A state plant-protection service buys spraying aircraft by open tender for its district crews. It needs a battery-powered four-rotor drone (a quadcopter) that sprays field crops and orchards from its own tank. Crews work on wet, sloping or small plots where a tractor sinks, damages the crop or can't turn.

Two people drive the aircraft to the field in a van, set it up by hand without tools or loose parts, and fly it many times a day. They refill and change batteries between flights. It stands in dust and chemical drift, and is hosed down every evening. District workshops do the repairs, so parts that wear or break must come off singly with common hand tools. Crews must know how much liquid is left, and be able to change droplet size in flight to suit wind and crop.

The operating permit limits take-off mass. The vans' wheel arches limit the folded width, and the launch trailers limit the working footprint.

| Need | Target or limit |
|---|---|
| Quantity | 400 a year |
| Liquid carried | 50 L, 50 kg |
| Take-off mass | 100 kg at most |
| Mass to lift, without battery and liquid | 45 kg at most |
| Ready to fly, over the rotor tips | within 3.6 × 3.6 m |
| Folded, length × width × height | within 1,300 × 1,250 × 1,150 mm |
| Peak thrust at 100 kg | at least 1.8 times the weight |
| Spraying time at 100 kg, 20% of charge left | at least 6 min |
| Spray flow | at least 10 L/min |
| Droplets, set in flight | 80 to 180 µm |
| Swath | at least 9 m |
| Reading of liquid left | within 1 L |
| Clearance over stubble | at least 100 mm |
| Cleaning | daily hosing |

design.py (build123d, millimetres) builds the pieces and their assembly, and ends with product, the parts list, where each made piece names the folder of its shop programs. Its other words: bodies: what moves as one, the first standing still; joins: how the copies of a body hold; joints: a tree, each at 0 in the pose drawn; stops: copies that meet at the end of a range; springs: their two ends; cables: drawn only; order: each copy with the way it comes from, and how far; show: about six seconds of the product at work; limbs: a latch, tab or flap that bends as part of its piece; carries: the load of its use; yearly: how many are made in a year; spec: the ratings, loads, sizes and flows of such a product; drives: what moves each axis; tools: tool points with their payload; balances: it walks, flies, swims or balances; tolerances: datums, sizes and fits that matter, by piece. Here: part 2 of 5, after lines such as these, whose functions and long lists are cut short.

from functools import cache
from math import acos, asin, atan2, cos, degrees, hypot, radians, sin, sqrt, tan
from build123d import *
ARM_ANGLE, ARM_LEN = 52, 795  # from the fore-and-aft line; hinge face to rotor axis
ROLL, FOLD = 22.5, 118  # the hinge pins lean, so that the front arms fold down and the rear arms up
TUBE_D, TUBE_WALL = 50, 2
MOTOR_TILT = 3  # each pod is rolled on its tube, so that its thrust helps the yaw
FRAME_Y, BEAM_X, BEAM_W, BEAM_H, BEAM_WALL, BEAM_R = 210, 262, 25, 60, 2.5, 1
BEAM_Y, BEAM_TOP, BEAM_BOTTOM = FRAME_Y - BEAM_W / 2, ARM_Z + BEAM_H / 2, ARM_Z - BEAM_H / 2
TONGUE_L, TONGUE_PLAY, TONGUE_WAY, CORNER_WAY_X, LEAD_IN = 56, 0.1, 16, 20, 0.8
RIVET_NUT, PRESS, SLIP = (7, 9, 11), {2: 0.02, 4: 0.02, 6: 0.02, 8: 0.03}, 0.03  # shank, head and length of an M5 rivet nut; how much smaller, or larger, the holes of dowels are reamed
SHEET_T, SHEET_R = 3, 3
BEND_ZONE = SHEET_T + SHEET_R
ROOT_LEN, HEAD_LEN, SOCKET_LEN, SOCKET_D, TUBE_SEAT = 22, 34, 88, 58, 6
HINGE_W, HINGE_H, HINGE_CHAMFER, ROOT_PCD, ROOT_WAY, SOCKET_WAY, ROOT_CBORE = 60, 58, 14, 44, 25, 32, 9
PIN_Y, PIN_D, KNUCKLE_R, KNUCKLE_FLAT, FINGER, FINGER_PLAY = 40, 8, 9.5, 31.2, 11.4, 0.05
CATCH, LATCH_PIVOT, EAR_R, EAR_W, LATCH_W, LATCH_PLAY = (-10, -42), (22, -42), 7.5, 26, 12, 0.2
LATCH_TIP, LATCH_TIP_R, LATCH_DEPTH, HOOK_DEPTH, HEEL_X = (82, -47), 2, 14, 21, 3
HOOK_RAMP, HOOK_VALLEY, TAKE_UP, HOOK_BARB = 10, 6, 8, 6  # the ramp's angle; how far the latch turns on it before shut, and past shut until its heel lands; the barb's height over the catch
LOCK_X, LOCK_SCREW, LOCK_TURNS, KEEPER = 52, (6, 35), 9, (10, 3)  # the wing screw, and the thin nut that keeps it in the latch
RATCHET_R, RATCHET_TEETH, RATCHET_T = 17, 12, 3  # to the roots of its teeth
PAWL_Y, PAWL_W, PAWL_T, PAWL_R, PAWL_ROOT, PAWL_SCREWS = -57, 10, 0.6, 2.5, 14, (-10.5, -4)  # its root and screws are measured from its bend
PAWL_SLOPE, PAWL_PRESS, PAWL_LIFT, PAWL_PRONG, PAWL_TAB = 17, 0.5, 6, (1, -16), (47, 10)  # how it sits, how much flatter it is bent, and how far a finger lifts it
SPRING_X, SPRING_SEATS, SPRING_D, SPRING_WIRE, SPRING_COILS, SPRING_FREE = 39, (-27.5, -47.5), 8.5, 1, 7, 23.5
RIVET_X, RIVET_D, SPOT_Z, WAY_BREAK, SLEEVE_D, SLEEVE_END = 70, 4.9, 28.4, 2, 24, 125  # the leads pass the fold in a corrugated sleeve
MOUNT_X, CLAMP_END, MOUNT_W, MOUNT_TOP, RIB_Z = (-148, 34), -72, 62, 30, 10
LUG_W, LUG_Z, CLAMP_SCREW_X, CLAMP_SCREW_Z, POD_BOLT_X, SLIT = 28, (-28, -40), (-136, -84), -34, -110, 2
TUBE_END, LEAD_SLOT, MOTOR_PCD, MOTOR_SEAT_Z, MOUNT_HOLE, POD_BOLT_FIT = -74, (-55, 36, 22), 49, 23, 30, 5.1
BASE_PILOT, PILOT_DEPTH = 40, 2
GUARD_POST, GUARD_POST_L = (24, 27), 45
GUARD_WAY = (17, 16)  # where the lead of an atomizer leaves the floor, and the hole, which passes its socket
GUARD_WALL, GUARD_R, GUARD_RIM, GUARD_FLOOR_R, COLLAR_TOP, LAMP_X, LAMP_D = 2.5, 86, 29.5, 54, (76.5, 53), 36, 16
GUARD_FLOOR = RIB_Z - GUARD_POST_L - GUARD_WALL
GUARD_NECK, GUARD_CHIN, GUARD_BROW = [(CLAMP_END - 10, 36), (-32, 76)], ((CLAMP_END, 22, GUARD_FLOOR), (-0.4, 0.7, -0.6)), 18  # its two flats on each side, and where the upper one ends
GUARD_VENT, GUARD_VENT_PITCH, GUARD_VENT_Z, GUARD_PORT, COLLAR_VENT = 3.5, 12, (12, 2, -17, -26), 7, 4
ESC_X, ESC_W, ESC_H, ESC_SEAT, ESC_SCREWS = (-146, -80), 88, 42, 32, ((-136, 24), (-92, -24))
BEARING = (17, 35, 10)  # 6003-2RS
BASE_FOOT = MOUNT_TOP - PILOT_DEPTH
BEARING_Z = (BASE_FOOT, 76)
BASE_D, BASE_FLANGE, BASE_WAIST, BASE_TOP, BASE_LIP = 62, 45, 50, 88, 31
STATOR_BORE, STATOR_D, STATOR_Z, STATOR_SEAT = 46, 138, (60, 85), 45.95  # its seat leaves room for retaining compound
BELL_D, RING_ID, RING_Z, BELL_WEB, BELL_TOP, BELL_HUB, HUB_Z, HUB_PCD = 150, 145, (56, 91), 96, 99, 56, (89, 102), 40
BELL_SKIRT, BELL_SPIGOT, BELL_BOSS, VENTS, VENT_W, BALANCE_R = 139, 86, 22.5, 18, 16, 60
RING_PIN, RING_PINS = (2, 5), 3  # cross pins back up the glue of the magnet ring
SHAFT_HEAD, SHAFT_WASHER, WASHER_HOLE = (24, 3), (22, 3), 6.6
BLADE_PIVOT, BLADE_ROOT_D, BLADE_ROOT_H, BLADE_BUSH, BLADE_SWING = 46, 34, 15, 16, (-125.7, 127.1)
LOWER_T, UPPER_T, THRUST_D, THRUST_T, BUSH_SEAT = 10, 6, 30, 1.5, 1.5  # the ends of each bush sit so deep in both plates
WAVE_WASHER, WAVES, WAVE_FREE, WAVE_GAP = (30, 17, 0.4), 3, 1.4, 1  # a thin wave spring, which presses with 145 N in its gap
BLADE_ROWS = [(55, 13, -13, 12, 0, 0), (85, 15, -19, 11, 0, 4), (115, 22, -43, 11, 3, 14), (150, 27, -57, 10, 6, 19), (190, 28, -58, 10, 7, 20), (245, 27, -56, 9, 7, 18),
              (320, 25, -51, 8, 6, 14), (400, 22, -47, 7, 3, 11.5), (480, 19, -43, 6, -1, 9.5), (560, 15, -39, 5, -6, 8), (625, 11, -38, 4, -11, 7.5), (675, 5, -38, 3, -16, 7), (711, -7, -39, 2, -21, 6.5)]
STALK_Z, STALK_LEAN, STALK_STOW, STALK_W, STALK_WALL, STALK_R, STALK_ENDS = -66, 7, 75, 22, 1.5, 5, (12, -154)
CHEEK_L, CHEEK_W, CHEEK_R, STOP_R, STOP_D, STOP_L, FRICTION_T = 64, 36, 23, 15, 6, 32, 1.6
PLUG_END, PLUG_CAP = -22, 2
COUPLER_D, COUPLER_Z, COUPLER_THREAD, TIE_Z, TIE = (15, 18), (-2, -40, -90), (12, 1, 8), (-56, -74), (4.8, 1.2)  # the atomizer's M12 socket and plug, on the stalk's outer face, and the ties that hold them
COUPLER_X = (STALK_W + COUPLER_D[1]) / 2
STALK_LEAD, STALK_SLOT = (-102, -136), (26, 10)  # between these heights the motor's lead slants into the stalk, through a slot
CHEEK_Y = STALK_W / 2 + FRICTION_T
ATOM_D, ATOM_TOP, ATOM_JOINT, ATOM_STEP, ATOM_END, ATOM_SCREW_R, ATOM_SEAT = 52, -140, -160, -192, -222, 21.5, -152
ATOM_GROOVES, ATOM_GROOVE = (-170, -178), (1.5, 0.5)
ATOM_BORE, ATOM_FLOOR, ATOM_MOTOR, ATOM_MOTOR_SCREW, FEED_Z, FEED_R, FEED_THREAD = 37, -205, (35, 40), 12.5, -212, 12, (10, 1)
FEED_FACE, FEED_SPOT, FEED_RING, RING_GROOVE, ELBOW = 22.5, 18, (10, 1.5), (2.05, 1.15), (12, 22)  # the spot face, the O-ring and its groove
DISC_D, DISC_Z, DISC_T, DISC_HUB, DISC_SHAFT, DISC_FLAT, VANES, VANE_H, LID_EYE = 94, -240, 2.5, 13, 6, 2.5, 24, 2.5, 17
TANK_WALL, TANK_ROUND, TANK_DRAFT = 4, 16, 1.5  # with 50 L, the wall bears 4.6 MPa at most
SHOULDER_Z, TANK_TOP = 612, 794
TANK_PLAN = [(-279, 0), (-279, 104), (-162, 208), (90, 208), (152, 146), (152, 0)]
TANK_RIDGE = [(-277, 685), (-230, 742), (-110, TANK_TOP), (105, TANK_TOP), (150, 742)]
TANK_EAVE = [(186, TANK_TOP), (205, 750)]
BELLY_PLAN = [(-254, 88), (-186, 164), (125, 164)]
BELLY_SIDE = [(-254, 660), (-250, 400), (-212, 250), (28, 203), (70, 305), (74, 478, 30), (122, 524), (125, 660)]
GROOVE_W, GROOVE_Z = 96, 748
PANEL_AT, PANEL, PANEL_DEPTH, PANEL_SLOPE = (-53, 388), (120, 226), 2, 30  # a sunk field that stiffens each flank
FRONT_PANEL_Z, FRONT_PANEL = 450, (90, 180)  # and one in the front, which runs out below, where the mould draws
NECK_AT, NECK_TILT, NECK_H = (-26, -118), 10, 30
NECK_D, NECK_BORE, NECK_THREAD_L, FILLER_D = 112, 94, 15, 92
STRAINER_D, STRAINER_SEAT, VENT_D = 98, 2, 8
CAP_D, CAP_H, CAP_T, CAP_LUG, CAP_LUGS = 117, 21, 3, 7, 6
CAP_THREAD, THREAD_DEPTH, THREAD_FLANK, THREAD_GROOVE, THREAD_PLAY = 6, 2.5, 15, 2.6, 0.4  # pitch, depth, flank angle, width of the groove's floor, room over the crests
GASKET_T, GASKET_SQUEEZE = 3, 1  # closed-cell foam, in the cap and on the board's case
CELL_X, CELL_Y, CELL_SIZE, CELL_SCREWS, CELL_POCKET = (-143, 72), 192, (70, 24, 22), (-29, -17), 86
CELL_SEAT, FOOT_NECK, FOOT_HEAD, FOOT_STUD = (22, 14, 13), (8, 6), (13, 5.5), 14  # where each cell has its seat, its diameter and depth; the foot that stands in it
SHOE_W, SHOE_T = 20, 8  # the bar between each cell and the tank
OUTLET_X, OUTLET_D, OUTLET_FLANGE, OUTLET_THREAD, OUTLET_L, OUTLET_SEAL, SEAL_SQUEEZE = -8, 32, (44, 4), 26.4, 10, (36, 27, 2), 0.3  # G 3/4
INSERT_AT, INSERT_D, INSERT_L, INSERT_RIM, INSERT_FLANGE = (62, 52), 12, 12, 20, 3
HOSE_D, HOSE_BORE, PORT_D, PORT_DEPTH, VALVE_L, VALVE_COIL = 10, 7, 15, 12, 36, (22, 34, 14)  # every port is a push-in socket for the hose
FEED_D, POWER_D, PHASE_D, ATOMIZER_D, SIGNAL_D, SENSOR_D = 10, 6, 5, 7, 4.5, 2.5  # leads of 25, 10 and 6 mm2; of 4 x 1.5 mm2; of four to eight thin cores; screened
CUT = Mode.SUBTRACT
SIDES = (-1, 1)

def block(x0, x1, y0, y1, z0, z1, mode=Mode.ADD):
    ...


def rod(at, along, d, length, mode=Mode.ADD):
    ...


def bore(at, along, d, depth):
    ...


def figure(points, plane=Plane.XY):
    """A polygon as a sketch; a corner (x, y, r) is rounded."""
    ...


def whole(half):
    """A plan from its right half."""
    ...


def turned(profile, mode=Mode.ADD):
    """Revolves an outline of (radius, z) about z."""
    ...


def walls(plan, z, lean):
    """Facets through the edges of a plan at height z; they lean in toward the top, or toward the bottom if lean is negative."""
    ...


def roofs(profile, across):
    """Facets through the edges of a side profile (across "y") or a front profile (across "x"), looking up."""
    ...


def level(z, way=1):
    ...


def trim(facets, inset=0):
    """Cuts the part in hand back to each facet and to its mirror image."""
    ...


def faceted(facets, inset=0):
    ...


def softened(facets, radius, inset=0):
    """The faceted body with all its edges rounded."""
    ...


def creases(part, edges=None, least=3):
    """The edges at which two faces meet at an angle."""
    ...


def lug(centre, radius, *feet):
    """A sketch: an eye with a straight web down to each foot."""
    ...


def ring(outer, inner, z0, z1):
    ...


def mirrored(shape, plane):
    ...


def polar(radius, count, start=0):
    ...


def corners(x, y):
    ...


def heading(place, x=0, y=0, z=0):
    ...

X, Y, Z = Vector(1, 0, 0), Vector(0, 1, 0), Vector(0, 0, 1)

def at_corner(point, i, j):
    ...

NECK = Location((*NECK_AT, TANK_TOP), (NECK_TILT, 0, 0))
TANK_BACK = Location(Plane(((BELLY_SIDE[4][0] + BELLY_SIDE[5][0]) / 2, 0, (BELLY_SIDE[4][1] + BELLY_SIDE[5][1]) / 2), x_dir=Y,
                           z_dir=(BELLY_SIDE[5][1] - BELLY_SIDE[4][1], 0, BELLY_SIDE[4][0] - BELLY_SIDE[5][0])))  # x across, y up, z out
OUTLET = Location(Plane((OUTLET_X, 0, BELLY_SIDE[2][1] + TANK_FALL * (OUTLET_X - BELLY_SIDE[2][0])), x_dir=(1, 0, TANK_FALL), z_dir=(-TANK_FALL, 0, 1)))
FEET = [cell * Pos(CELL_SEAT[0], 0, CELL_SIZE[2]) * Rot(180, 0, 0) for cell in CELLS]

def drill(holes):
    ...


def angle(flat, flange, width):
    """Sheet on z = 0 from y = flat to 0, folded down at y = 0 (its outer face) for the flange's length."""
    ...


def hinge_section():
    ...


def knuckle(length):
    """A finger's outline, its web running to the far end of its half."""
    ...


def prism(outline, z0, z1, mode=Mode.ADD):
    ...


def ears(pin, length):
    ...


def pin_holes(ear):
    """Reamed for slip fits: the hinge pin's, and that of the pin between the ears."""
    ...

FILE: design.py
SOCKET_BORE, SLEEVE_R = TUBE_D + 0.2, SOCKET_D / 2 - 0.2  # the bore has room for the epoxy


def socket_holes():
    """The tube's seat, the way for the leads, the spring's seat, and the holes of the two rivets."""
    return [((SOCKET_LEN, 0, 0), -X, SOCKET_BORE, SOCKET_LEN - TUBE_SEAT, SOCKET_BORE + 2 * LEAD_IN), ((0, 0, 0), X, SOCKET_WAY, TUBE_SEAT, SOCKET_WAY + 2 * WAY_BREAK), ((SPRING_X, -SOCKET_D / 2, 0), Y, SPRING_D + 1, SOCKET_D / 2 + SPRING_SEATS[0]),
            *[((RIVET_X, 0, k * SPOT_Z), Z * -k, RIVET_D, 6) for k in SIDES]]


@cache
def make_arm_socket():
    inner, outer = FINGER / 2 - FINGER_PLAY, 1.5 * FINGER + FINGER_PLAY
    with BuildPart() as socket:
        extrude(hinge_section(), HEAD_LEN)
        with BuildSketch(Plane.YZ.offset(HEAD_LEN)):  # the sleeve has two flats for its rivets, and one for the lock screw
            Circle(SLEEVE_R)
            with Locations((SOCKET_D / 2 - SPOT_Z, 0)):
                Rectangle(SOCKET_D, 2 * SPOT_Z, mode=Mode.INTERSECT)
        extrude(amount=SOCKET_LEN - HEAD_LEN)
        for z0, z1 in ((-HINGE_H / 2, -outer), (-inner, inner), (outer, HINGE_H / 2)):
            prism(knuckle(HEAD_LEN), z0, z1)
        ears(LATCH_PIVOT, HEAD_LEN)
        drill(pin_holes(LATCH_PIVOT) + socket_holes())
    return socket.part


PIN_FIT, PIN_HEAD, PIN_GROOVE, PIN_TAIL = PIN_D - 0.03, (13, 2.5), (6, 0.75), 3
PIN_END_PLAY = 0.4  # between the fork and the clip's groove


def headed_pin(grip):
    """Hardened and ground; the groove takes a DIN 6799 clip."""
    r, end = PIN_FIT / 2, -grip - PIN_TAIL
    with BuildPart() as pin:
        turned([(0, PIN_HEAD[1]), (PIN_HEAD[0] / 2, PIN_HEAD[1]), (PIN_HEAD[0] / 2, 0), (r, 0), (r, -grip), (PIN_GROOVE[0] / 2, -grip),
                (PIN_GROOVE[0] / 2, -grip - PIN_GROOVE[1]), (r, -grip - PIN_GROOVE[1]), (r, end + 0.7), (r - 0.7, end), (0, end)])
    return pin.part


@cache
def make_hinge_pin():
    return headed_pin(HINGE_H + PIN_END_PLAY)


@cache
def make_latch_pin():
    return headed_pin(EAR_W + PIN_END_PLAY)


LATCH_LIFT = degrees(asin((-SPOT_Z - LATCH_TIP_R - LATCH_PIVOT[1]) / hypot(LATCH_TIP[0] - LATCH_PIVOT[0], LATCH_TIP[1] - LATCH_PIVOT[1]))
                     + atan2(LATCH_PIVOT[1] - LATCH_TIP[1], LATCH_TIP[0] - LATCH_PIVOT[0]))  # until its tail lies on the socket
LATCH_TOP, LATCH_BACK, HOOK_BACK = LATCH_PIVOT[1], LATCH_PIVOT[1] - LATCH_DEPTH, CATCH[1] - HOOK_DEPTH
PAWL_X = LOCK_X - (RATCHET_R - LATCH_W / 2 * cos(radians(PAWL_SLOPE))) / sin(radians(PAWL_SLOPE))  # from its bend the pawl runs along a tooth's back
PAWL_L = (LOCK_X - PAWL_X) * cos(radians(PAWL_SLOPE)) - LATCH_W / 2 * sin(radians(PAWL_SLOPE)) - 0.3
LATCH_PIVOT_HOLE = ((*LATCH_PIVOT, LATCH_W / 2), -Z, PIN_D, LATCH_W)
PAWL_THREADS = [((PAWL_X + x, PAWL_Y, LATCH_W / 2), -Z, "M3", LATCH_W) for x in PAWL_SCREWS]
LATCH_HOLES = [((SPRING_X, LATCH_TOP + 1, 0), -Y, SPRING_D + 1, LATCH_TOP + 1 - SPRING_SEATS[1]), ((LOCK_X, LATCH_TOP, 0), -Y, f"M{LOCK_SCREW[0]}", LATCH_DEPTH)]


def on_ramp(lift):
    """Where the catch lies in the hook, with the latch lifted by this angle."""
    reach = (LATCH_PIVOT[0] - CATCH[0]) * (1 + tan(radians(HOOK_RAMP)) * radians(lift))
    return (LATCH_PIVOT[0] - reach * cos(radians(lift)), LATCH_PIVOT[1] + reach * sin(radians(lift)))


@cache
def make_latch():
    """The nose rides over the catch and the barb drops in behind it. The lock screw then forces the ramp under the barb onto the catch:
    1.5 N m on its wings draw the joint shut with 4 kN, which holds 330 N m against the 196 of a rotor's peak. Past shut, 0.8 mm of draw are left for tolerances and wear."""
    (cx, cy), px, (tx, ty), end = CATCH, LATCH_PIVOT[0], LATCH_TIP, on_ramp(-TAKE_UP - 1)
    floor, barb, heel = end[1] - PIN_FIT / 2, cy + HOOK_BARB, -HINGE_W / 2 - (px - HEEL_X) * tan(radians(TAKE_UP))
    with BuildPart() as latch:
        with BuildSketch():
            add(figure([(end[0], barb), (cx - 6, barb, 1), (cx - 18, cy - 13, 2), (cx - 10, HOOK_BACK, 8), (px - 8, HOOK_BACK, 20), (px + 8, LATCH_BACK, 20), (LOCK_X + 8, LATCH_BACK, 30), (tx + LATCH_TIP_R, ty - 3, 2),
                        (tx + LATCH_TIP_R, ty + LATCH_TIP_R, LATCH_TIP_R), (tx - 10, ty + LATCH_TIP_R, 20), (LOCK_X + 7, LATCH_TOP, 8), (px + 10, LATCH_TOP, 7.5), (px + 4, heel, 8), (HEEL_X - 1, heel, 1),
                        (HEEL_X - 4, floor, 3.2), (end[0], floor)]))
            SlotArc(Edge.make_three_point_arc(end, on_ramp(0), on_ramp(HOOK_VALLEY)), PIN_FIT, mode=CUT)
        extrude(amount=LATCH_W / 2, both=True)
        fillet(latch.edges().filter_by(Axis.Z).sort_by_distance((cx - PIN_D / 2, barb, 0))[0], 0.5)
        drill([LATCH_PIVOT_HOLE, *PAWL_THREADS, *LATCH_HOLES])
    return latch.part


@cache
def make_lock_screw():
    """DIN 316; origin under its head."""
    d, length = LOCK_SCREW
    with BuildPart() as screw:
        turned([(0, 8), (4.5, 8), (6.5, 0), (d / 2, 0), (d / 2, 1 - length), (d / 2 - 1, -length), (0, -length)])
        extrude(figure([(-5, 1), (5, 1), (16, 7, 4), (16, 16, 4), (8, 16, 2), (3, 7), (-3, 7), (-8, 16, 2), (-16, 16, 4), (-16, 7, 4)], Plane.XZ), 1.25, both=True)
    return screw.part


@cache
def make_lock_wheel():
    """A ratchet, welded under the wing screw's head. It clicks past the pawl as the screw is tightened, and can't turn back until the pawl is lifted."""
    roots, tips = (polar(radius, RATCHET_TEETH, 90 + PAWL_SLOPE) for radius in (RATCHET_R, RATCHET_R / cos(radians(360 / RATCHET_TEETH))))
    with BuildPart() as wheel:
        extrude(figure([point for tooth in zip(tips, roots) for point in tooth]), RATCHET_T)
        bore((0, 0, 0), Z, LOCK_SCREW[0] + 0.2, RATCHET_T)
    return wheel.part


PAWL_BEND = PAWL_SLOPE - PAWL_PRESS
PAWL_LEAF = [(2, PAWL_W / 2), (16, PAWL_W / 2), (26, PAWL_TAB[1]), (*PAWL_TAB, 3), (PAWL_TAB[0], PAWL_PRONG[0] + 1, 3), (PAWL_L, PAWL_PRONG[0] + 1), (PAWL_L, PAWL_PRONG[1]), (PAWL_L - 6, PAWL_PRONG[1], 2), (12, -PAWL_W / 2), (2, -PAWL_W / 2)]


def pawl_holes():
    return [((x, 0, 0), Z, 3.2, PAWL_T) for x in PAWL_SCREWS]


@cache
def make_lock_pawl():
    """Origin under its bend. Its prong meets the wheel over the screw's whole travel, and its tab runs on under the wheel for a finger."""
    leaf = Plane.XY.rotated((0, -PAWL_BEND, 0))
    under, over = (leaf.from_local_coords((PAWL_LEAF[0][0], 0, z)) for z in (0, PAWL_T))
    with BuildPart() as pawl:
        extrude(figure([(-PAWL_ROOT, 0), (0, 0, PAWL_R + PAWL_T), (under.X, under.Z), (over.X, over.Z), (-PAWL_T * tan(radians(PAWL_BEND / 2)), PAWL_T, PAWL_R), (-PAWL_ROOT, PAWL_T)], Plane.XZ), PAWL_W / 2, both=True)
        extrude(figure(PAWL_LEAF, leaf), PAWL_T)
        drill(pawl_holes())
    return pawl.part


@cache
def make_keeper_nut():
    with BuildPart() as nut:
        hexagon(KEEPER[0], 0, KEEPER[1])
        bore((0, 0, 0), Z, LOCK_SCREW[0], KEEPER[1])
    return nut.part


@cache
def make_tube_rivet():
    """Set, it fills its holes and clocks the tube."""
    with BuildPart() as rivet:
        turned([(1.4, 1.4), (3, 1.1), (4.7, 0.3), (4.7, 0), (RIVET_D / 2, 0), (RIVET_D / 2, -9), (0, -9), (0, 0), (1.4, 0)])
    return rivet.part


@cache
def make_latch_spring():
    return ring(SPRING_D, SPRING_D - 2 * SPRING_WIRE, 0, SPRING_SEATS[0] - SPRING_SEATS[1])


def arm_tube(lean):
    """Drilled for the left and for the right side."""
    with BuildPart() as tube:
        rod((TUBE_SEAT - ARM_LEN, 0, 0), X, TUBE_D, ARM_LEN - TUBE_SEAT + TUBE_END)
        bore((-ARM_LEN, 0, 0), X, TUBE_D - 2 * TUBE_WALL, ARM_LEN)
        bore((POD_BOLT_X, -TUBE_D, 0), Y, POD_BOLT_FIT, 2 * TUBE_D)
        for k in SIDES:
            way = Vector(0, k * sin(radians(lean)), cos(radians(lean)))
            bore(X * (RIVET_X - ARM_LEN) - way * TUBE_D, way, RIVET_D, 2 * TUBE_D)
    return tube.part


@cache
def make_front_tube():
    return arm_tube(ROLL - MOTOR_TILT)


@cache
def make_rear_tube():
    return arm_tube(ROLL + MOTOR_TILT)


# ---------------------------------------------------------------- propulsion pod
def mount_section():
    w, lug_w = MOUNT_W / 2, LUG_W / 2
    with BuildSketch() as section:
        add(figure([(w, MOUNT_TOP, 1), (-w, MOUNT_TOP, 1), (-w, -12, 4), (-lug_w, LUG_Z[0], 0.5), (-lug_w, LUG_Z[1], 1), (lug_w, LUG_Z[1], 1), (lug_w, LUG_Z[0], 0.5), (w, -12, 4)]))
        Circle(TUBE_D / 2, mode=CUT)
        with Locations((0, LUG_Z[1])):
            Rectangle(SLIT, TUBE_D, mode=CUT)
    return section.sketch


def mount_holes():
    holes = [((POD_BOLT_X, j * MOUNT_W / 2, 0), Y * -j, POD_BOLT_FIT, 8) for j in SIDES] + [((x, y, MOUNT_TOP), -Z, "M4", 11) for x, y in ESC_SCREWS]
    for x in CLAMP_SCREW_X:
        holes += [((x, -LUG_W / 2, CLAMP_SCREW_Z), Y, 5.5, (LUG_W - SLIT) / 2), ((x, SLIT / 2, CLAMP_SCREW_Z), Y, "M5", (LUG_W - SLIT) / 2)]
    return holes


def rib_holes():
    """From below: the counterbores of the motor's screws, and the rest."""
    spots = polar(MOTOR_PCD / 2, 4, 45)
    return [((x, y, RIB_Z), Z, 11, MOTOR_SEAT_Z - RIB_Z) for x, y in spots], [((x, y, MOTOR_SEAT_Z), Z, 6.6, MOUNT_TOP - MOTOR_SEAT_Z) for x, y in spots] + [((x, y, RIB_Z), Z, "M4", 11) for x, y in corners(*GUARD_POST)]


MOTOR_RECESS = ((0, 0, MOUNT_TOP), -Z, BASE_PILOT, PILOT_DEPTH)


@cache
def make_motor_mount():
    with BuildPart() as mount:
        extrude(Plane.YZ.offset(MOUNT_X[0]) * mount_section(), MOUNT_X[1] - MOUNT_X[0])
        block(CLAMP_END, MOUNT_X[1], -MOUNT_W, MOUNT_W, LUG_Z[1], RIB_Z, CUT)
        with BuildSketch():
            Circle(MOUNT_HOLE / 2)
            with Locations((LEAD_SLOT[0] + 2, 0)):
                SlotOverall(*LEAD_SLOT[1:])
        extrude(amount=MOUNT_TOP, mode=CUT)
        drill(sum(rib_holes(), [MOTOR_RECESS, *mount_holes()]))
    return mount.part


def base_holes():
    return [((x, y, MOUNT_TOP), Z, "M6", 12) for x, y in polar(MOTOR_PCD / 2, 4, 45)]


PILOT_R, PILOT_END = BASE_PILOT / 2 - 0.025, BASE_FOOT + 0.2
BASE_PROFILE = [(BEARING[1] / 2 + 0.5, PILOT_END), (PILOT_R - 0.5, PILOT_END), (PILOT_R, PILOT_END + 0.5), (PILOT_R, MOUNT_TOP),
                (BASE_D / 2 - 0.5, MOUNT_TOP), (BASE_D / 2, MOUNT_TOP + 0.5), (BASE_D / 2, BASE_FLANGE), (BASE_WAIST / 2, BASE_FLANGE), (BASE_WAIST / 2, STATOR_Z[0]),
                (STATOR_SEAT / 2, STATOR_Z[0]), (STATOR_SEAT / 2, BASE_TOP - 1), (STATOR_BORE / 2 - 0.5, BASE_TOP), (BASE_LIP / 2, BASE_TOP), (BASE_LIP / 2, BEARING_Z[1] + BEARING[2]),
                (BEARING[1] / 2, BEARING_Z[1] + BEARING[2]), (BEARING[1] / 2, PILOT_END + 0.5)]


@cache
def make_motor_base():
    """Both bearings go in from below, against the lip that takes the thrust; the mount, in which its pilot sits, keeps them in."""
    with BuildPart() as base:
        turned(BASE_PROFILE)
        drill(base_holes())
    return base.part


SPACER_L, OUTER_SPACER, INNER_SPACER = BEARING_Z[1] - BEARING_Z[0] - BEARING[2], (34.9, 31), (21, 17.1)
SPACER_COLLAR = (30.4, 4, 7)  # diameter, from, to


@cache
def make_outer_spacer():
    return ring(*OUTER_SPACER, 0, SPACER_L)


@cache
def make_inner_spacer():
    """Its collar centres it in the outer spacer, so that the shaft finds its mouth."""
    (outer, inner), (collar, low, high) = INNER_SPACER, SPACER_COLLAR
    with BuildPart() as spacer:
        turned([(inner / 2, 0), (outer / 2, 0), (outer / 2, low), (collar / 2, low), (collar / 2, high), (outer / 2, high), (outer / 2, SPACER_L), (inner / 2 + 0.5, SPACER_L), (inner / 2, SPACER_L - 0.5)])
    return spacer.part


SHAFT_END, SHAFT_THREAD, SHAFT_D, BELL_BORE = BASE_FOOT + 0.5, 16, BEARING[0] + 0.01, BEARING[0] - 0.04  # m5 in the bearings
SHAFT_PROFILE = [(SHAFT_D / 2 - 0.7, SHAFT_END), (SHAFT_D / 2, SHAFT_END + 0.7), (SHAFT_D / 2, HUB_Z[1]), (SHAFT_HEAD[0] / 2 - 0.025, HUB_Z[1]), (SHAFT_HEAD[0] / 2 - 0.025, HUB_Z[1] + SHAFT_HEAD[1])]


@cache
def make_rotor_shaft():
    """Hardened, ground, and shrunk into the bell; its head carries the thrust and centres the propeller."""
    with BuildPart() as shaft:
        turned([(0, SHAFT_END), *SHAFT_PROFILE, (0, SHAFT_PROFILE[-1][1])])
        bore((0, 0, SHAFT_END), Z, 6, SHAFT_THREAD)
    return shaft.part


@cache
def make_shaft_washer():
    return ring(SHAFT_WASHER[0], WASHER_HOLE, 0, SHAFT_WASHER[1])


BELL_FOOT, SPIGOT_D, BELL_HOLES = BEARING_Z[1] + BEARING[2], RING_ID - 0.06, [((x, y, HUB_Z[0]), Z, "M6", HUB_Z[1] - HUB_Z[0]) for x, y in polar(HUB_PCD / 2, 4, 45)]
BALANCE_HOLES = [((0, j * BALANCE_R, BELL_WEB), Z, "M3", BELL_TOP - BELL_WEB) for j in SIDES]  # across the blades; the lengths of their screws trim the rotor


def ring_pins(d):
    """From the ring's outside, through it and a finger of the bell."""
    return [((x, y, (BELL_SPIGOT + RING_Z[1]) / 2), Vector(-x, -y, 0).normalized(), d, (BELL_D - BELL_SKIRT) / 2) for x, y in polar(BELL_D / 2, RING_PINS, 180 / VENTS)]


@cache
def make_motor_bell():
    with BuildPart() as bell:
        turned([(BELL_BORE / 2, BELL_FOOT), (BELL_BOSS / 2, BELL_FOOT), (BELL_BOSS / 2, HUB_Z[0]), (BELL_HUB / 2, HUB_Z[0]), (BELL_HUB / 2, BELL_WEB),
                (BELL_SKIRT / 2, BELL_WEB), (BELL_SKIRT / 2, BELL_SPIGOT), (SPIGOT_D / 2, BELL_SPIGOT), (SPIGOT_D / 2, RING_Z[1]), (BELL_D / 2, RING_Z[1]),
                (BELL_D / 2, BELL_TOP), (BELL_HUB / 2, BELL_TOP), (BELL_HUB / 2, HUB_Z[1]), (BELL_BORE / 2 + 0.8, HUB_Z[1]), (BELL_BORE / 2, HUB_Z[1] - 0.8)])
        with BuildSketch(Plane.XY.offset(BELL_WEB)):
            with PolarLocations(BELL_SKIRT / 2, VENTS):
                Rectangle(VENT_W, VENT_W)
        extrude(amount=BELL_SPIGOT - BELL_WEB, mode=CUT)
        drill(BELL_HOLES + BALANCE_HOLES + ring_pins(RING_PIN[0] - PRESS[RING_PIN[0]]))
    return bell.part


@cache
def make_motor_stator():
    """36 wound teeth on a spoked core"""
    z0, z1 = STATOR_Z
    with BuildPart() as stator:
        with BuildSketch(Plane.XY.offset(z0)):
            Circle(50)
            with PolarLocations(STATOR_D / 2 - 11, 36):
                Rectangle(21.8, 5)
            with PolarLocations(36, 8):
                Circle(9, mode=CUT)
            Circle(STATOR_BORE / 2, mode=CUT)
        extrude(amount=z1 - z0)
        with BuildSketch(Plane.XY.offset(z0 - 4)):
            with PolarLocations(59, 36):
                Rectangle(15, 8.2)
        extrude(amount=z1 - z0 + 8)
    return stator.part


@cache
def make_motor_rotor():
    """The steel ring with its 42 magnets"""
    with BuildPart() as rotor:
        add(ring(BELL_D, RING_ID, *RING_Z))
        with BuildSketch(Plane.XY.offset(STATOR_Z[0])):
            with PolarLocations(STATOR_D / 2 + 2.5, 42):
                Rectangle(4, 8.5)
        extrude(amount=STATOR_Z[1] - STATOR_Z[0])
        drill(ring_pins(RING_PIN[0]))
    return rotor.part


@cache
def make_speed_controller():
    (x0, x1), w, z0, z1 = ESC_X, ESC_W / 2, MOUNT_TOP, MOUNT_TOP + ESC_H
    with BuildPart() as case:
        extrude(figure([(-w + 6, z0), (w - 6, z0), (w, z0 + 6), (w, z1 - 9), (w - 9, z1), (9 - w, z1), (-w, z1 - 9), (-w, z0 + 6)], Plane.YZ.offset(x0)), x1 - x0)
        block(x0, x0 + 1, -28, 28, z0 + 9, z1 - 8, CUT)
        for y in range(-15, 16, 6):
            block(x0 + 8, x1, y - 1.5, y + 1.5, z1 - 5, z1, CUT)
        for j in SIDES:
            for z in (12, 20, 28):
                block(x0 + 8, x1 - 8, j * w, j * (w - 2), z0 + z, z0 + z + 3, CUT)
        for x, y in ESC_SCREWS:
            bore((x, y, z0), Z, 4.5, ESC_H)
            bore((x, y, z0 + ESC_SEAT), Z, 8, ESC_H)
    return case.part


NECK_WALLS, GUARD_BEVEL = walls([(GUARD_NECK[0][0], 0), *GUARD_NECK, (0, GUARD_NECK[1][1]), (0, 0)], GUARD_RIM, -2), (GUARD_CHIN[0], Vector(GUARD_CHIN[1]))
GUARD_FLATS = [Plane(point, z_dir=normal) for point, normal in (NECK_WALLS[1], GUARD_BEVEL)]


def on_flat(flat, z, along=0):
    """A point of one of the guard's flats, at this height and this far inboard of its middle."""
    n = flat.z_dir
    out = Vector(n.X, n.Y, 0).normalized()
    return out * ((n.dot(flat.origin) - n.Z * z) / n.dot(out)) + Z.cross(out) * along + Z * z


@cache
def guard_body(inset):
    """The bowl under the motor, with a faceted neck that runs in to the tube clamp."""
    floor, top, slant = GUARD_FLOOR + inset, GUARD_RIM + inset, inset * 1.3
    with BuildPart() as scallop:
        block(-100, 0, 0, 100, GUARD_FLOOR - 5, GUARD_RIM)
        for plane in (GUARD_FLATS[0], Plane(on_flat(GUARD_FLATS[0], GUARD_BROW), z_dir=GUARD_FLATS[0].z_dir - Z)):
            split(bisect_by=plane.offset(-inset))
    with BuildPart() as guard:
        turned([(0, floor), (GUARD_FLOOR_R - inset / 2, floor, 8 - inset), (GUARD_R - 1 - inset, slant / 3 - 2, 10 - inset), (GUARD_R - inset + inset / 31.5, top), (0, top)])
        add([scallop.part, scallop.part.mirror(Plane.XZ)], mode=CUT)
        trim([GUARD_BEVEL], inset)
        add(faceted(NECK_WALLS + level(GUARD_RIM + 2 * inset) + level(GUARD_FLOOR, -1) + [GUARD_BEVEL, ((0, 42, GUARD_FLOOR), Vector(0, 0.74, -0.67))], inset))
    return guard.part


def guard_vents():
    """Two rows in each flat; the innermost of the top row is larger."""
    holes = []
    for row, z in enumerate(GUARD_VENT_Z):
        flat = GUARD_FLATS[row // 2]
        for k in range(4):
            point, way = on_flat(flat, z, GUARD_VENT_PITCH * (k - 1.5 + row // 2)), -flat.z_dir
            holes += [(at_corner(point, 1, j), at_corner(way, 1, j), GUARD_PORT if (row, k) == (0, 3) else GUARD_VENT, GUARD_WALL) for j in SIDES]
    return holes


def guard_openings():
    w = MOUNT_W / 2 + 0.5
    with BuildPart() as neck:
        extrude(figure([(-w, GUARD_FLOOR - 1), (w, GUARD_FLOOR - 1), (w + 1.5, GUARD_RIM + 1), (-w - 1.5, GUARD_RIM + 1)], Plane.YZ.offset(CLAMP_END + 0.5)), -30)
    holes = [(x, y, 4.5) for x, y in corners(*GUARD_POST)] + [(GUARD_WAY[0], 0, GUARD_WAY[1]), (LAMP_X, 0, LAMP_D)]
    return [neck.part] + [Solid.make_cylinder(d / 2, GUARD_WALL + 1, Plane((x, y, GUARD_FLOOR))) for x, y, d in holes]


@cache
def guard_moulding():
    with BuildPart() as guard:
        add(guard_body(0))
        add(guard_body(GUARD_WALL), mode=CUT)
        add(guard_openings(), mode=CUT)
    return guard.part


@cache
def make_pod_guard():
    with BuildPart() as guard:
        add(guard_moulding())
        drill(guard_vents())
    return guard.part


COLLAR_PROFILE = [(GUARD_R, GUARD_RIM), (GUARD_R, GUARD_RIM + 1.5), COLLAR_TOP, (COLLAR_TOP[0] - 2.7, COLLAR_TOP[1]), (GUARD_R - 4.8, GUARD_RIM + 6), (GUARD_R - 4.6, GUARD_RIM - 3),
                  (GUARD_R - GUARD_WALL - 0.3, GUARD_RIM - 3), (GUARD_R - GUARD_WALL - 0.2, GUARD_RIM)]


def collar_gap():
    w = MOUNT_W / 2 + 2
    with BuildPart() as gap:
        extrude(figure([(-w - 1, GUARD_RIM - 4), (w + 1, GUARD_RIM - 4), (w, COLLAR_TOP[1] + 1), (-w, COLLAR_TOP[1] + 1)], Plane.YZ.offset(-50)), -50)
    return gap.part


def collar_vents():
    """One, half way up its outer side."""
    low, high = (Vector(r, 0, z) for r, z in COLLAR_PROFILE[1:3])
    return [((low + high) / 2, (high - low).cross(Y).normalized(), COLLAR_VENT, GUARD_WALL + 0.5)]


@cache
def collar_moulding():
    with BuildPart() as collar:
        turned(COLLAR_PROFILE)
        add(collar_gap(), mode=CUT)
    return collar.part


@cache
def make_pod_collar():
    with BuildPart() as collar:
        add(collar_moulding())
        for point, way, d, depth in collar_vents():
            bore(point - way, way, d, depth + 1)
    return collar.part


@cache
def make_pod_lamp():
    with BuildPart() as lamp:
        turned([(0, -9), (11, -9, 5), (13, 0), (LAMP_D / 2, 0), (LAMP_D / 2, GUARD_WALL), (LAMP_D / 2 + 0.4, GUARD_WALL), (LAMP_D / 2 - 1, 8), (LAMP_D / 2 - 1, 12), (0, 12)])
    return lamp.part


# ---------------------------------------------------------------- propeller
def bush_seats(z, way):
    """Recesses for the ends of the bushes; their walls take the blades' pull."""
    return [((i * BLADE_PIVOT, 0, z), way, BUSH[0] + SLIP, BUSH_SEAT) for i in SIDES]


def lower_plate_holes():
    return [((0, 0, 0), Z, SHAFT_HEAD[0], LOWER_T)] + [((x, y, 0), Z, 6.6, LOWER_T) for x, y in polar(HUB_PCD / 2, 4, 45)] + [((i * BLADE_PIVOT, 0, 0), Z, "M8", LOWER_T - BUSH_SEAT) for i in SIDES] + bush_seats(LOWER_T, -Z)


@cache
def make_lower_plate():
    lean = asin((BELL_HUB - BLADE_ROOT_D) / 2 / BLADE_PIVOT)
    with BuildPart() as plate:
        extrude(figure([((BLADE_PIVOT + BLADE_ROOT_D / 2 / sin(lean)) * i, BELL_HUB / 2 / cos(lean) * j, BELL_HUB / 2 if j else BLADE_ROOT_D / 2) for i, j in ((1, 0), (0, 1), (-1, 0), (0, -1))]), LOWER_T)
        drill(lower_plate_holes())
    return plate.part


@cache
def make_upper_plate():
    with BuildPart() as plate:
        with BuildSketch():
            SlotCenterToCenter(2 * BLADE_PIVOT, BLADE_ROOT_D)
            SlotCenterToCenter(BLADE_PIVOT - 6, 14, mode=CUT)
        extrude(amount=UPPER_T)
        drill([((i * BLADE_PIVOT, 0, 0), Z, 8.4, UPPER_T) for i in SIDES] + bush_seats(0, Z))
    return plate.part


BUSH = (BLADE_BUSH - 0.05, 8.2, BLADE_ROOT_H + 2 * THRUST_T + WAVE_GAP + 2 * BUSH_SEAT)


@cache
def make_blade_bush():
    return ring(BUSH[0], BUSH[1], 0, BUSH[2])


def aerofoil(radius, lead, trail, thick, rise, twist):
    """A cambered section; near the root it fills out to an oval."""
    full, chord, points = max(0, 1 - (radius - 55) / 95), lead - trail, []
    for side in SIDES:
        row = []
        for k in range(9):
            t = (1 - cos(radians(22.5 * k))) / 2
            slim = 5 * (0.2969 * sqrt(t) - 0.126 * t - 0.3516 * t ** 2 + 0.2843 * t ** 3 - 0.1036 * t ** 4)
            half = thick * ((1 - full) * slim + full * sqrt(t * (1 - t))) + 0.4 * t
            y = lead - chord * t
            row.append(Vector(radius - BLADE_PIVOT, y, rise + y * tan(radians(twist)) + (1 - full) * 0.14 * chord * t * (1 - t) + side * half))
        points.append(row)
    loop = points[0][::-1] + points[1][1:]
    return Face(Wire([Edge.make_spline(loop, parameters=list(range(17))), Edge.make_line(loop[-1], loop[0])]))


@cache
def make_blade_ccw():
    with BuildPart() as blade:
        loft([aerofoil(*row) for row in BLADE_ROWS])
        Cylinder(BLADE_ROOT_D / 2, BLADE_ROOT_H)
        Cylinder(BLADE_BUSH / 2, BLADE_ROOT_H, mode=CUT)
    return blade.part


@cache
def make_blade_cw():
    return mirrored(make_blade_ccw(), Plane.XZ)


@cache
def make_thrust_washer():
    """Its PTFE face runs on the blade; its steel back takes the crests of the wave washer."""
    return ring(THRUST_D, BLADE_BUSH + 0.2, 0, THRUST_T)


@cache
def make_wave_washer():
    """At its free height."""
    (outer, inner, thick), count = WAVE_WASHER, 8 * WAVES
    rims = [Edge.make_spline([(x, y, (WAVE_FREE - thick) * sin(radians(180 * WAVES * k / count)) ** 2) for k, (x, y) in enumerate(polar(d / 2, count))], periodic=True) for d in (outer, inner)]
    with BuildPart() as washer:
        add(Solid.extrude(Face.make_surface_from_curves(*rims), Z * thick))
    return washer.part

# ---------------------------------------------------------------- atomizer
def cheek_outline():
    """The upright part of a stalk cheek, about the pivot; the stop pin runs in its slot."""
    top = GUARD_FLOOR - STALK_Z - BEND_ZONE - 4
    with BuildSketch() as outline:
        add(lug((0, 0), CHEEK_R, (-CHEEK_L / 2, top), (CHEEK_L / 2, top)))
        add(figure([(-CHEEK_L / 2, top), (CHEEK_L / 2, top), (CHEEK_L / 2, top + 4), (-CHEEK_L / 2, top + 4)]))
        Circle(3.1, mode=CUT)
        SlotArc(Edge.make_circle(STOP_R, start_angle=270 - STALK_LEAN - STALK_STOW + 0.4, end_angle=270 - STALK_LEAN - 0.4), STOP_D + 0.2, mode=CUT)
    return outline.sketch


@cache
def make_stalk_cheek():
    """Origin: on the pivot, at the cheek's inner face."""
    top = GUARD_FLOOR - STALK_Z
    with BuildPart() as cheek:
        add(angle(CHEEK_W - CHEEK_Y, BEND_ZONE + 0.5, CHEEK_L).moved(Pos(0, 0, top - SHEET_T)))
        extrude(Plane.XZ * cheek_outline(), -SHEET_T)
        drill([((i * GUARD_POST[0], GUARD_POST[1] - CHEEK_Y, top), -Z, 4.5, SHEET_T) for i in SIDES])
    return cheek.part


@cache
def make_stalk_cheek_mirrored():
    return mirrored(make_stalk_cheek(), Plane.XZ)


def stalk_holes():
    return [((0, -STALK_W / 2, 0), Y, 6.1, STALK_W), ((0, -STALK_W / 2, -STOP_R), Y, STOP_D - PRESS[STOP_D], STALK_W, STOP_D + 0.6)]


SLOT_FACE = Plane((STALK_W / 2, 0, sum(STALK_LEAD) / 2), x_dir=Z, z_dir=X)


@cache
def make_stalk():
    with BuildPart() as stalk:
        with BuildSketch(Plane.XY.offset(STALK_ENDS[1])):
            RectangleRounded(STALK_W, STALK_W, STALK_R)
            RectangleRounded(STALK_W - 2 * STALK_WALL, STALK_W - 2 * STALK_WALL, STALK_R - STALK_WALL, mode=CUT)
        extrude(amount=STALK_ENDS[0] - STALK_ENDS[1])
        with BuildSketch(SLOT_FACE):
            SlotOverall(*STALK_SLOT)
        extrude(amount=-STALK_WALL, mode=CUT)
        drill(stalk_holes())
    return stalk.part


@cache
def make_stalk_grommet():
    """Its membrane shuts the slot round the lead."""
    (length, width), upper, lower = STALK_SLOT, Vector(COUPLER_X, 0, STALK_LEAD[0]), Vector(0, 0, STALK_LEAD[1])
    with BuildPart() as rubber:
        for lip, top, thick in ((2, 1, 1), (0, 0, STALK_WALL), (1.4, -STALK_WALL, 1)):
            with BuildSketch(SLOT_FACE.offset(top)):
                SlotOverall(length + lip, width + lip)
            extrude(amount=-thick)
        bore(upper, lower - upper, ATOMIZER_D, (lower - upper).length)
    return rubber.part


@cache
def make_atomizer_socket():
    """Moulded onto the arm's lead; its knurled nut screws onto the plug."""
    r, (top, face, _), (d, _, depth) = COUPLER_D[0] / 2, COUPLER_Z, COUPLER_THREAD
    with BuildPart() as socket:
        turned([(0, top), (r - 2.5, top), (r - 0.5, top - 12), (r - 0.5, face + 13), (r - 1.5, face + 13), (r - 1.5, face + 12), (r, face + 12), (r, face), (d / 2, face), (d / 2, face + depth + 1), (0, face + depth + 1)])
    return socket.part


@cache
def make_atomizer_plug():
    """It has screw terminals, and comes off the lead when the motor alone is changed."""
    r, (_, face, end), (d, _, depth) = COUPLER_D[1] / 2, COUPLER_Z, COUPLER_THREAD
    with BuildPart() as plug:
        turned([(0, face + depth), (d / 2 - 0.6, face + depth), (d / 2, face + depth - 0.6), (d / 2, face), (r - 1, face), (r, face - 1), (r, end + 11), (r - 2, end + 10), (r - 2, end + 2), (r - 4, end), (0, end)])
    return plug.part


@cache
def make_cable_tie():
    """Round the stalk and the plug."""
    (width, thick), w, r = TIE, STALK_W / 2, COUPLER_D[1] / 2
    with BuildPart() as tie:
        for grow, mode in ((thick, Mode.ADD), (0, CUT)):
            lean = asin((w - r) / (COUPLER_X - w + STALK_R))
            with BuildSketch():
                RectangleRounded(STALK_W + 2 * grow, STALK_W + 2 * grow, STALK_R + grow)
                with Locations((COUPLER_X, 0)):
                    Circle(r + grow)
                add(figure(whole([(w - STALK_R, w + grow), (COUPLER_X + (r + grow) * sin(lean), (r + grow) * cos(lean))])))
            extrude(amount=width / 2, both=True, mode=mode)
        block(-w - thick, -w - thick - 4, -3.5, 3.5, -width / 2 - 1, width / 2 + 1)
    return tie.part


PLUG_W = STALK_W - 2 * STALK_WALL - 0.1


def plug_holes():
    return [((0, -PLUG_W / 2, z), Y, 6.2, PLUG_W) for z in (0, -STOP_R)]


@cache
def make_stalk_plug():
    """It shuts the tube, and carries the squeeze of the pivot bolt."""
    with BuildPart() as plug:
        for width, radius, z0, z1 in ((PLUG_W, STALK_R - STALK_WALL, PLUG_END, STALK_ENDS[0]), (STALK_W, STALK_R, STALK_ENDS[0], STALK_ENDS[0] + PLUG_CAP)):
            with BuildSketch(Plane.XY.offset(z0)):
                RectangleRounded(width, width, radius)
            extrude(amount=z1 - z0)
        drill(plug_holes())
    return plug.part


CAP_PROFILE = [(5, ATOM_JOINT - 3), (ATOM_BORE / 2 - 0.55, ATOM_JOINT - 3), (ATOM_BORE / 2 - 0.05, ATOM_JOINT - 2.5), (ATOM_BORE / 2 - 0.05, ATOM_JOINT), (ATOM_D / 2, ATOM_JOINT),
               (ATOM_D / 2, ATOM_TOP - 12), (17, ATOM_TOP), (5, ATOM_TOP)]


def cap_holes():
    """Counterbores, and the screws' holes under them."""
    spots = polar(ATOM_SCREW_R, 4, 45)
    return [((x, y, ATOM_TOP), -Z, 6, ATOM_TOP - ATOM_SEAT) for x, y in spots], [((x, y, ATOM_SEAT), -Z, 3.4, ATOM_SEAT - ATOM_JOINT) for x, y in spots]


@cache
def make_atomizer_cap():
    with BuildPart() as cap:
        turned(CAP_PROFILE)
        with BuildSketch(Plane.XY.offset(STALK_ENDS[1])):
            RectangleRounded(STALK_W + 0.2, STALK_W + 0.2, STALK_R + 0.1)
        extrude(amount=ATOM_TOP - STALK_ENDS[1], mode=CUT)
        drill(sum(cap_holes(), []))
    return cap.part


HOUSING_PROFILE = [(4, ATOM_END), (ATOM_D / 2 - 5, ATOM_END), (ATOM_D / 2 - 2, ATOM_END + 3), (ATOM_D / 2 - 2, ATOM_STEP - 2), (ATOM_D / 2, ATOM_STEP), (ATOM_D / 2, ATOM_JOINT),
                   (ATOM_BORE / 2 + 0.5, ATOM_JOINT), (ATOM_BORE / 2, ATOM_JOINT - 0.5), (ATOM_BORE / 2, ATOM_FLOOR), (4, ATOM_FLOOR)]


def housing_holes():
    """Drilled holes, and flat seats. The feed comes in from the side and leaves downward, over the eye of the disc, as wide as its hose."""
    holes = [((FEED_R, 0, ATOM_END), Z, HOSE_BORE, FEED_Z + 1 - ATOM_END), ((FEED_FACE, 0, FEED_Z), -X, "M{}x{}".format(*FEED_THREAD), FEED_FACE + 2 - FEED_R)]
    holes += [((x, y, ATOM_JOINT), -Z, "M3", 11) for x, y in polar(ATOM_SCREW_R, 4, 45)]
    holes += [((0, j * ATOM_MOTOR_SCREW, ATOM_END), Z, 3.4, ATOM_FLOOR - ATOM_END) for j in SIDES]
    return holes, [((0, j * ATOM_MOTOR_SCREW, ATOM_END), Z, 6, 4) for j in SIDES] + [((ATOM_D / 2, 0, FEED_Z), -X, FEED_SPOT, ATOM_D / 2 - FEED_FACE)]


@cache
def make_atomizer_housing():
    with BuildPart() as housing:
        turned(HOUSING_PROFILE)
        for z in ATOM_GROOVES:
            add(ring(ATOM_D + 2, ATOM_D - 2 * ATOM_GROOVE[1], z, z + ATOM_GROOVE[0]), mode=CUT)
        drill(sum(housing_holes(), []))
    return housing.part


@cache
def make_atomizer_motor():
    d, h = ATOM_MOTOR
    with BuildPart() as motor:
        rod((0, 0, ATOM_FLOOR), Z, d, h)
        bore((0, 0, ATOM_FLOOR), Z, DISC_SHAFT + 0.06, h - 2)
        bore((0, 0, ATOM_FLOOR + 7), Z, 17, h - 14)
        drill([((0, j * ATOM_MOTOR_SCREW, ATOM_FLOOR), Z, "M3", 8) for j in SIDES])
    return motor.part


@cache
def make_atomizer_shaft():
    end = DISC_Z + DISC_T
    with BuildPart() as shaft:
        rod((0, 0, end), Z, DISC_SHAFT, ATOM_FLOOR + ATOM_MOTOR[1] - 3 - end)
        rod((0, 0, ATOM_FLOOR + 7.05), Z, 16, ATOM_MOTOR[1] - 14.1)
        block(DISC_FLAT, DISC_SHAFT, -DISC_SHAFT, DISC_SHAFT, end, ATOM_END - 1, CUT)
        bore((0, 0, end), Z, 3, 8)
    return shaft.part


def disc_outside():
    with BuildPart() as disc:
        turned([(0, DISC_Z), (DISC_D / 2, DISC_Z), (DISC_D / 2 - 0.1, DISC_Z + DISC_T), (DISC_HUB / 2, DISC_Z + DISC_T, 1), (DISC_HUB / 2 - 0.3, ATOM_END - 3), (0, ATOM_END - 3)])
        with BuildSketch(Plane.XY.offset(DISC_Z + DISC_T)):
            with PolarLocations(DISC_D / 2 - 14, VANES):
                Rectangle(26, 1.4)
        extrude(amount=VANE_H)
    return disc.part


@cache
def make_atomizer_disc():
    with BuildPart() as disc:
        add(disc_outside())
        with BuildSketch(Plane.XY.offset(DISC_Z + DISC_T)):
            Circle(DISC_SHAFT / 2 + 0.02)
            with Locations((DISC_FLAT + 2.02, 0)):
                Rectangle(4, DISC_SHAFT, mode=CUT)
        extrude(amount=20, taper=-0.6, mode=CUT)
        bore((0, 0, DISC_Z), Z, 3.4, DISC_T)
    return disc.part


LID_Z = DISC_Z + DISC_T + VANE_H
LID_PROFILE = [(DISC_D / 2, LID_Z), (DISC_D / 2 - 0.1, LID_Z + 2), (DISC_D / 2 - 8, LID_Z + 2.5), (LID_EYE, ATOM_END - 2), (LID_EYE + 0.1, ATOM_END - 4.2), (DISC_D / 2 - 8, LID_Z)]


@cache
def make_disc_lid():
    with BuildPart() as lid:
        turned(LID_PROFILE)
    return lid.part


def push_in(mouth, way, depth):
    """Bores a socket for the hose, and the passage behind it."""
    bore(mouth, way, HOSE_D, PORT_DEPTH)
    bore(mouth, way, HOSE_BORE, depth)


@cache
def make_feed_elbow():
    """Origin on its shoulder, which holds the O-ring; once the stud is tight, the elbow swivels on it."""
    (reach, height), (width, depth) = ELBOW, RING_GROOVE
    with BuildPart() as elbow:
        rod((0, 0, 0), X, FEED_SPOT - 2, reach - 1)
        bore((0, 0, 0), X, FEED_RING[0] + 2 * width, depth)
        rod((depth, 0, 0), -X, FEED_THREAD[0], 7 + depth)
        rod((reach, 0, -9), Z, PORT_D, height + 9)
        bore((-7, 0, 0), X, HOSE_BORE, reach + 8)
        push_in((reach, 0, height), -Z, height + 4)
    return elbow.part


@cache
def make_feed_seal():
    with BuildPart() as seal:
        Torus(sum(FEED_RING) / 2, FEED_RING[1] / 2)
    return seal.part


@cache
def make_drip_valve():
    """Origin on its shoulder; its stem goes into the meter. Shut, it keeps the tank from running out; its pump's driver opens it, and the tank's head drives the air out through the atomizer."""
    coil, reach, z = VALVE_COIL
    with BuildPart() as valve:
        turned([(0, -PORT_DEPTH), (HOSE_D / 2, -PORT_DEPTH), (HOSE_D / 2, 0), (PORT_D / 2, 0), (PORT_D / 2, VALVE_L - 4), (PORT_D / 2 - 1, VALVE_L), (0, VALVE_L)])
        rod((0, 0, z), X, 12, reach)
        rod((10, 0, z), X, coil, reach - 10)
        push_in((0, 0, VALVE_L), -Z, VALVE_L + PORT_DEPTH)
    return valve.part


# ---------------------------------------------------------------- tank
POCKET_ROOF = BEAM_TOP + CELL_SIZE[2] + SHOE_T


@cache
def tank_body(inset):
    """The tank's outside, or the room inside its wall."""
    with BuildPart() as belly:
        with BuildSketch(Plane.XZ):
            add(figure(BELLY_SIDE))
            if inset:
                offset(amount=-inset, kind=Kind.INTERSECTION)
        extrude(amount=FRAME_Y, both=True)
        trim(walls(BELLY_PLAN, SHOULDER_Z, -TANK_DRAFT), inset)
        fillet([e for e in creases(belly.part) if e.center().Z < SHOULDER_Z + 30], TANK_ROUND + 2 - inset)
        flank = Plane((PANEL_AT[0], BELLY_PLAN[-1][1] - (SHOULDER_Z - PANEL_AT[1]) * tan(radians(TANK_DRAFT)), PANEL_AT[1]), x_dir=X, z_dir=Y - Z * tan(radians(TANK_DRAFT)))
        (top_x, top_z), (low_x, low_z) = BELLY_SIDE[:2]
        lean = (low_x - top_x) / (top_z - low_z)
        front = Plane((top_x + lean * (top_z - FRONT_PANEL_Z), 0, FRONT_PANEL_Z), x_dir=Y, z_dir=(-1, 0, -lean))
        wider, panels = inset * tan(radians(PANEL_SLOPE / 2)), []
        for plane, (width, height) in ((flank, PANEL), (front, FRONT_PANEL)):
            with BuildSketch(plane.offset(-PANEL_DEPTH - inset)):
                RectangleRounded(width + 2 * wider, height + 2 * wider, 12 + wider)
            panels.append(extrude(amount=PANEL_DEPTH + 1, taper=PANEL_SLOPE - 90, mode=Mode.PRIVATE))
        add([*panels, panels[0].mirror(Plane.XZ)], mode=CUT)
    half, floor = GROOVE_W / 2 + inset, GROOVE_Z - inset
    with BuildPart() as tank:
        add(softened(walls(TANK_PLAN, SHOULDER_Z, TANK_DRAFT) + roofs(TANK_RIDGE, "y") + roofs(TANK_EAVE, "x") + level(SHOULDER_Z, -1), TANK_ROUND, inset))
        extrude(figure([(-half, floor, 12 + inset), (half, floor, 12 + inset), (half + 7, floor + 80), (-half - 7, floor + 80)], Plane.YZ), 400, both=True, mode=CUT)
        fillet(creases(tank.part), 8 - inset)
        add(belly.part)
        fillet([e for e in creases(tank.part) if abs(e.center().Z - SHOULDER_Z) < 10], 5 + inset)
        inner, roof = CELL_Y - CELL_SIZE[1] / 2 - 3, POCKET_ROOF
        for x in CELL_X:
            pocket = softened(walls([(x - CELL_POCKET / 2, 0), (x - CELL_POCKET / 2, 50), (x + CELL_POCKET / 2, 50), (x + CELL_POCKET / 2, 0)], roof, 6) + level(roof) + level(roof - 40, -1), 5, -inset)
            add([pocket.moved(Pos(0, j * (inner + 50), 0)) for j in SIDES], mode=CUT)
        fillet([e for e in creases(tank.part) if e.center().Z > BEAM_BOTTOM], 5 - inset)
    return tank.part


INSERTS = [TANK_BACK * Pos(x, y, 0) for x, y in corners(*INSERT_AT)] + [foot * Pos(0, 0, -SHOE_T) for foot in FEET]


def tank_holes():
    """Drilled in one jig, so that the feet meet their seats however the moulding has shrunk."""
    inserts = [(at.position, heading(at, z=-1), INSERT_D + 0.2, TANK_WALL + 1) for at in INSERTS]  # the bosses go in freely, and are welded under their flanges
    return inserts + [(OUTLET.position, heading(OUTLET, z=1), OUTLET_D, TANK_WALL + 1)]


FILLER = (NECK.position, -Z, FILLER_D, TANK_WALL + 1)


@cache
def make_tank():
    with BuildPart() as tank:
        add(tank_body(0))
        add(tank_body(TANK_WALL), mode=CUT)
        drill([*tank_holes(), FILLER])
    return tank.part


def neck_foot():
    """The plane of the tank's top, in the neck's own frame."""
    return Plane((0, 0, 0), z_dir=(0, sin(radians(NECK_TILT)), cos(radians(NECK_TILT))))


NECK_SEAT = [(STRAINER_D / 2 + 0.2, NECK_H), (STRAINER_D / 2 + 0.2, NECK_H - STRAINER_SEAT), (NECK_BORE / 2, NECK_H - STRAINER_SEAT)]  # the strainer lies below the gasket
NECK_ROOT, NECK_FOOT, CAP_ROOT = NECK_D / 2 - THREAD_DEPTH, -11, NECK_D / 2 + THREAD_PLAY
NECK_R = NECK_ROOT - 0.1
NECK_PROFILE = [(NECK_R, NECK_H), (NECK_D / 2, NECK_H - THREAD_DEPTH), (NECK_D / 2, NECK_H - NECK_THREAD_L), (NECK_R, NECK_H - NECK_THREAD_L), (NECK_R, NECK_FOOT)]
CAP_Z, GASKET_D = NECK_H + GASKET_T - GASKET_SQUEEZE, (2 * CAP_ROOT + 0.4, STRAINER_D + 1)


def cut_thread(root, way, z, turns):
    """A right-hand trapezoid groove from this height down, its floor at this radius, opening outward (1) or inward (-1)."""
    reach = THREAD_DEPTH + 0.2
    flare, half = reach * tan(radians(THREAD_FLANK)), THREAD_GROOVE / 2
    section = figure([(root, -half), (root + way * reach, -half - flare), (root + way * reach, half + flare), (root, half)], Plane.XZ)
    turn = Solid.sweep(section.face(), Edge.make_helix(CAP_THREAD, CAP_THREAD, root), is_frenet=True)
    for k in range(turns):
        add(turn.moved(Pos(0, 0, z - (k + 1) * CAP_THREAD)), mode=CUT)


NECK_GROOVE_Z = NECK_H + CAP_THREAD / 2
CAP_GROOVE_Z = NECK_GROOVE_Z - CAP_Z - CAP_THREAD / 2 + 0.25  # the gasket lifts the cap against the neck's lower flanks


@cache
def make_filler_neck():
    """Turned and welded on, as the tank's mould has no inserts to form a thread"""
    with BuildPart() as neck:
        turned([(NECK_BORE / 2, NECK_FOOT), *NECK_PROFILE[::-1], *NECK_SEAT])
        cut_thread(NECK_ROOT, 1, NECK_GROOVE_Z, 4)
        split(bisect_by=neck_foot())
    return neck.part


def cap_outside():
    r = CAP_D / 2
    with BuildPart() as cap:
        turned([(0, CAP_T - CAP_H), (r + 0.4, CAP_T - CAP_H), (r, CAP_T, 2), (0, CAP_T)])
        for turn in range(0, 360, 360 // CAP_LUGS):
            with BuildPart(mode=Mode.PRIVATE) as grip:
                extrude(figure([(r - 1, CAP_T - CAP_H), (r + CAP_LUG, CAP_T - CAP_H), (r + CAP_LUG, CAP_T - CAP_H + 2), (r + CAP_LUG - 2, CAP_T + CAP_LUG, 5), (r - 12, CAP_T + CAP_LUG, 4), (r - 22, CAP_T - 1), (r - 1, CAP_T - 1)], Plane.XZ), 3, both=True)
                trim([((0, 1.6, CAP_T - CAP_H), Vector(0, 1, tan(radians(1))))])
            add(grip.part.rotate(Axis.Z, turn))
    return cap.part


@cache
def make_filler_cap():
    """It comes off in two turns."""
    with BuildPart() as cap:
        add(cap_outside())
        bore((0, 0, 0), -Z, 2 * (CAP_ROOT - THREAD_DEPTH), CAP_H)
        bore((0, 0, 0), -Z, 2 * CAP_ROOT + 0.2, CAP_THREAD)
        cut_thread(CAP_ROOT, -1, CAP_GROOVE_Z, 4)
        bore((0, 0, 0), Z, VENT_D, CAP_T)
    return cap.part


@cache
def make_vent_valve():
    """It lets air in as the pumps draw, and no liquid out"""
    r = VENT_D / 2
    with BuildPart() as valve:
        turned([(2.5, CAP_T + 1.5), (r + 2.5, CAP_T + 1.5), (r + 2.5, CAP_T), (r, CAP_T), (r, 0), (r + 0.7, 0), (r - 0.5, -3), (r - 0.5, -6), (1, -12), (0, -12), (0, -11), (2.5, -5)])
    return valve.part


@cache
def make_cap_gasket():
    return ring(*GASKET_D, 0, GASKET_T)


@cache
def make_strainer():
    with BuildPart() as basket:
        turned([(0, -95), (28, -95), (41, -4), (NECK_BORE / 2 - 0.3, -2), (NECK_BORE / 2 - 0.3, 0), (STRAINER_D / 2, 0), (STRAINER_D / 2, 1.5), (NECK_BORE / 2 - 3, 1.5), (40, -3), (27, -94), (0, -94)])
        with PolarLocations(18, 8):
            with Locations((0, 0, -95)):
                Cylinder(5, 4, mode=CUT)
    return basket.part


@cache
def make_tank_insert():
    """A blind boss of the tank's own plastic; the weld under its flange holds and seals it."""
    with BuildPart() as insert:
        turned([(3, INSERT_FLANGE), (INSERT_RIM / 2, INSERT_FLANGE), (INSERT_RIM / 2, 0), (INSERT_D / 2, 0), (INSERT_D / 2, 1 - INSERT_L), (INSERT_D / 2 - 1, -INSERT_L), (0, -INSERT_L),
                (0, INSERT_FLANGE - INSERT_L), (3, INSERT_FLANGE - INSERT_L)])
    return insert.part


SHOE_HOLE, SHOE_GROOVE = ((CELL_SEAT[0], 0, SHOE_T - INSERT_FLANGE), -Z, 6.2, SHOE_T - INSERT_FLANGE), [CELL_SEAT[0] + i * (INSERT_RIM + 1) / 2 for i in SIDES]
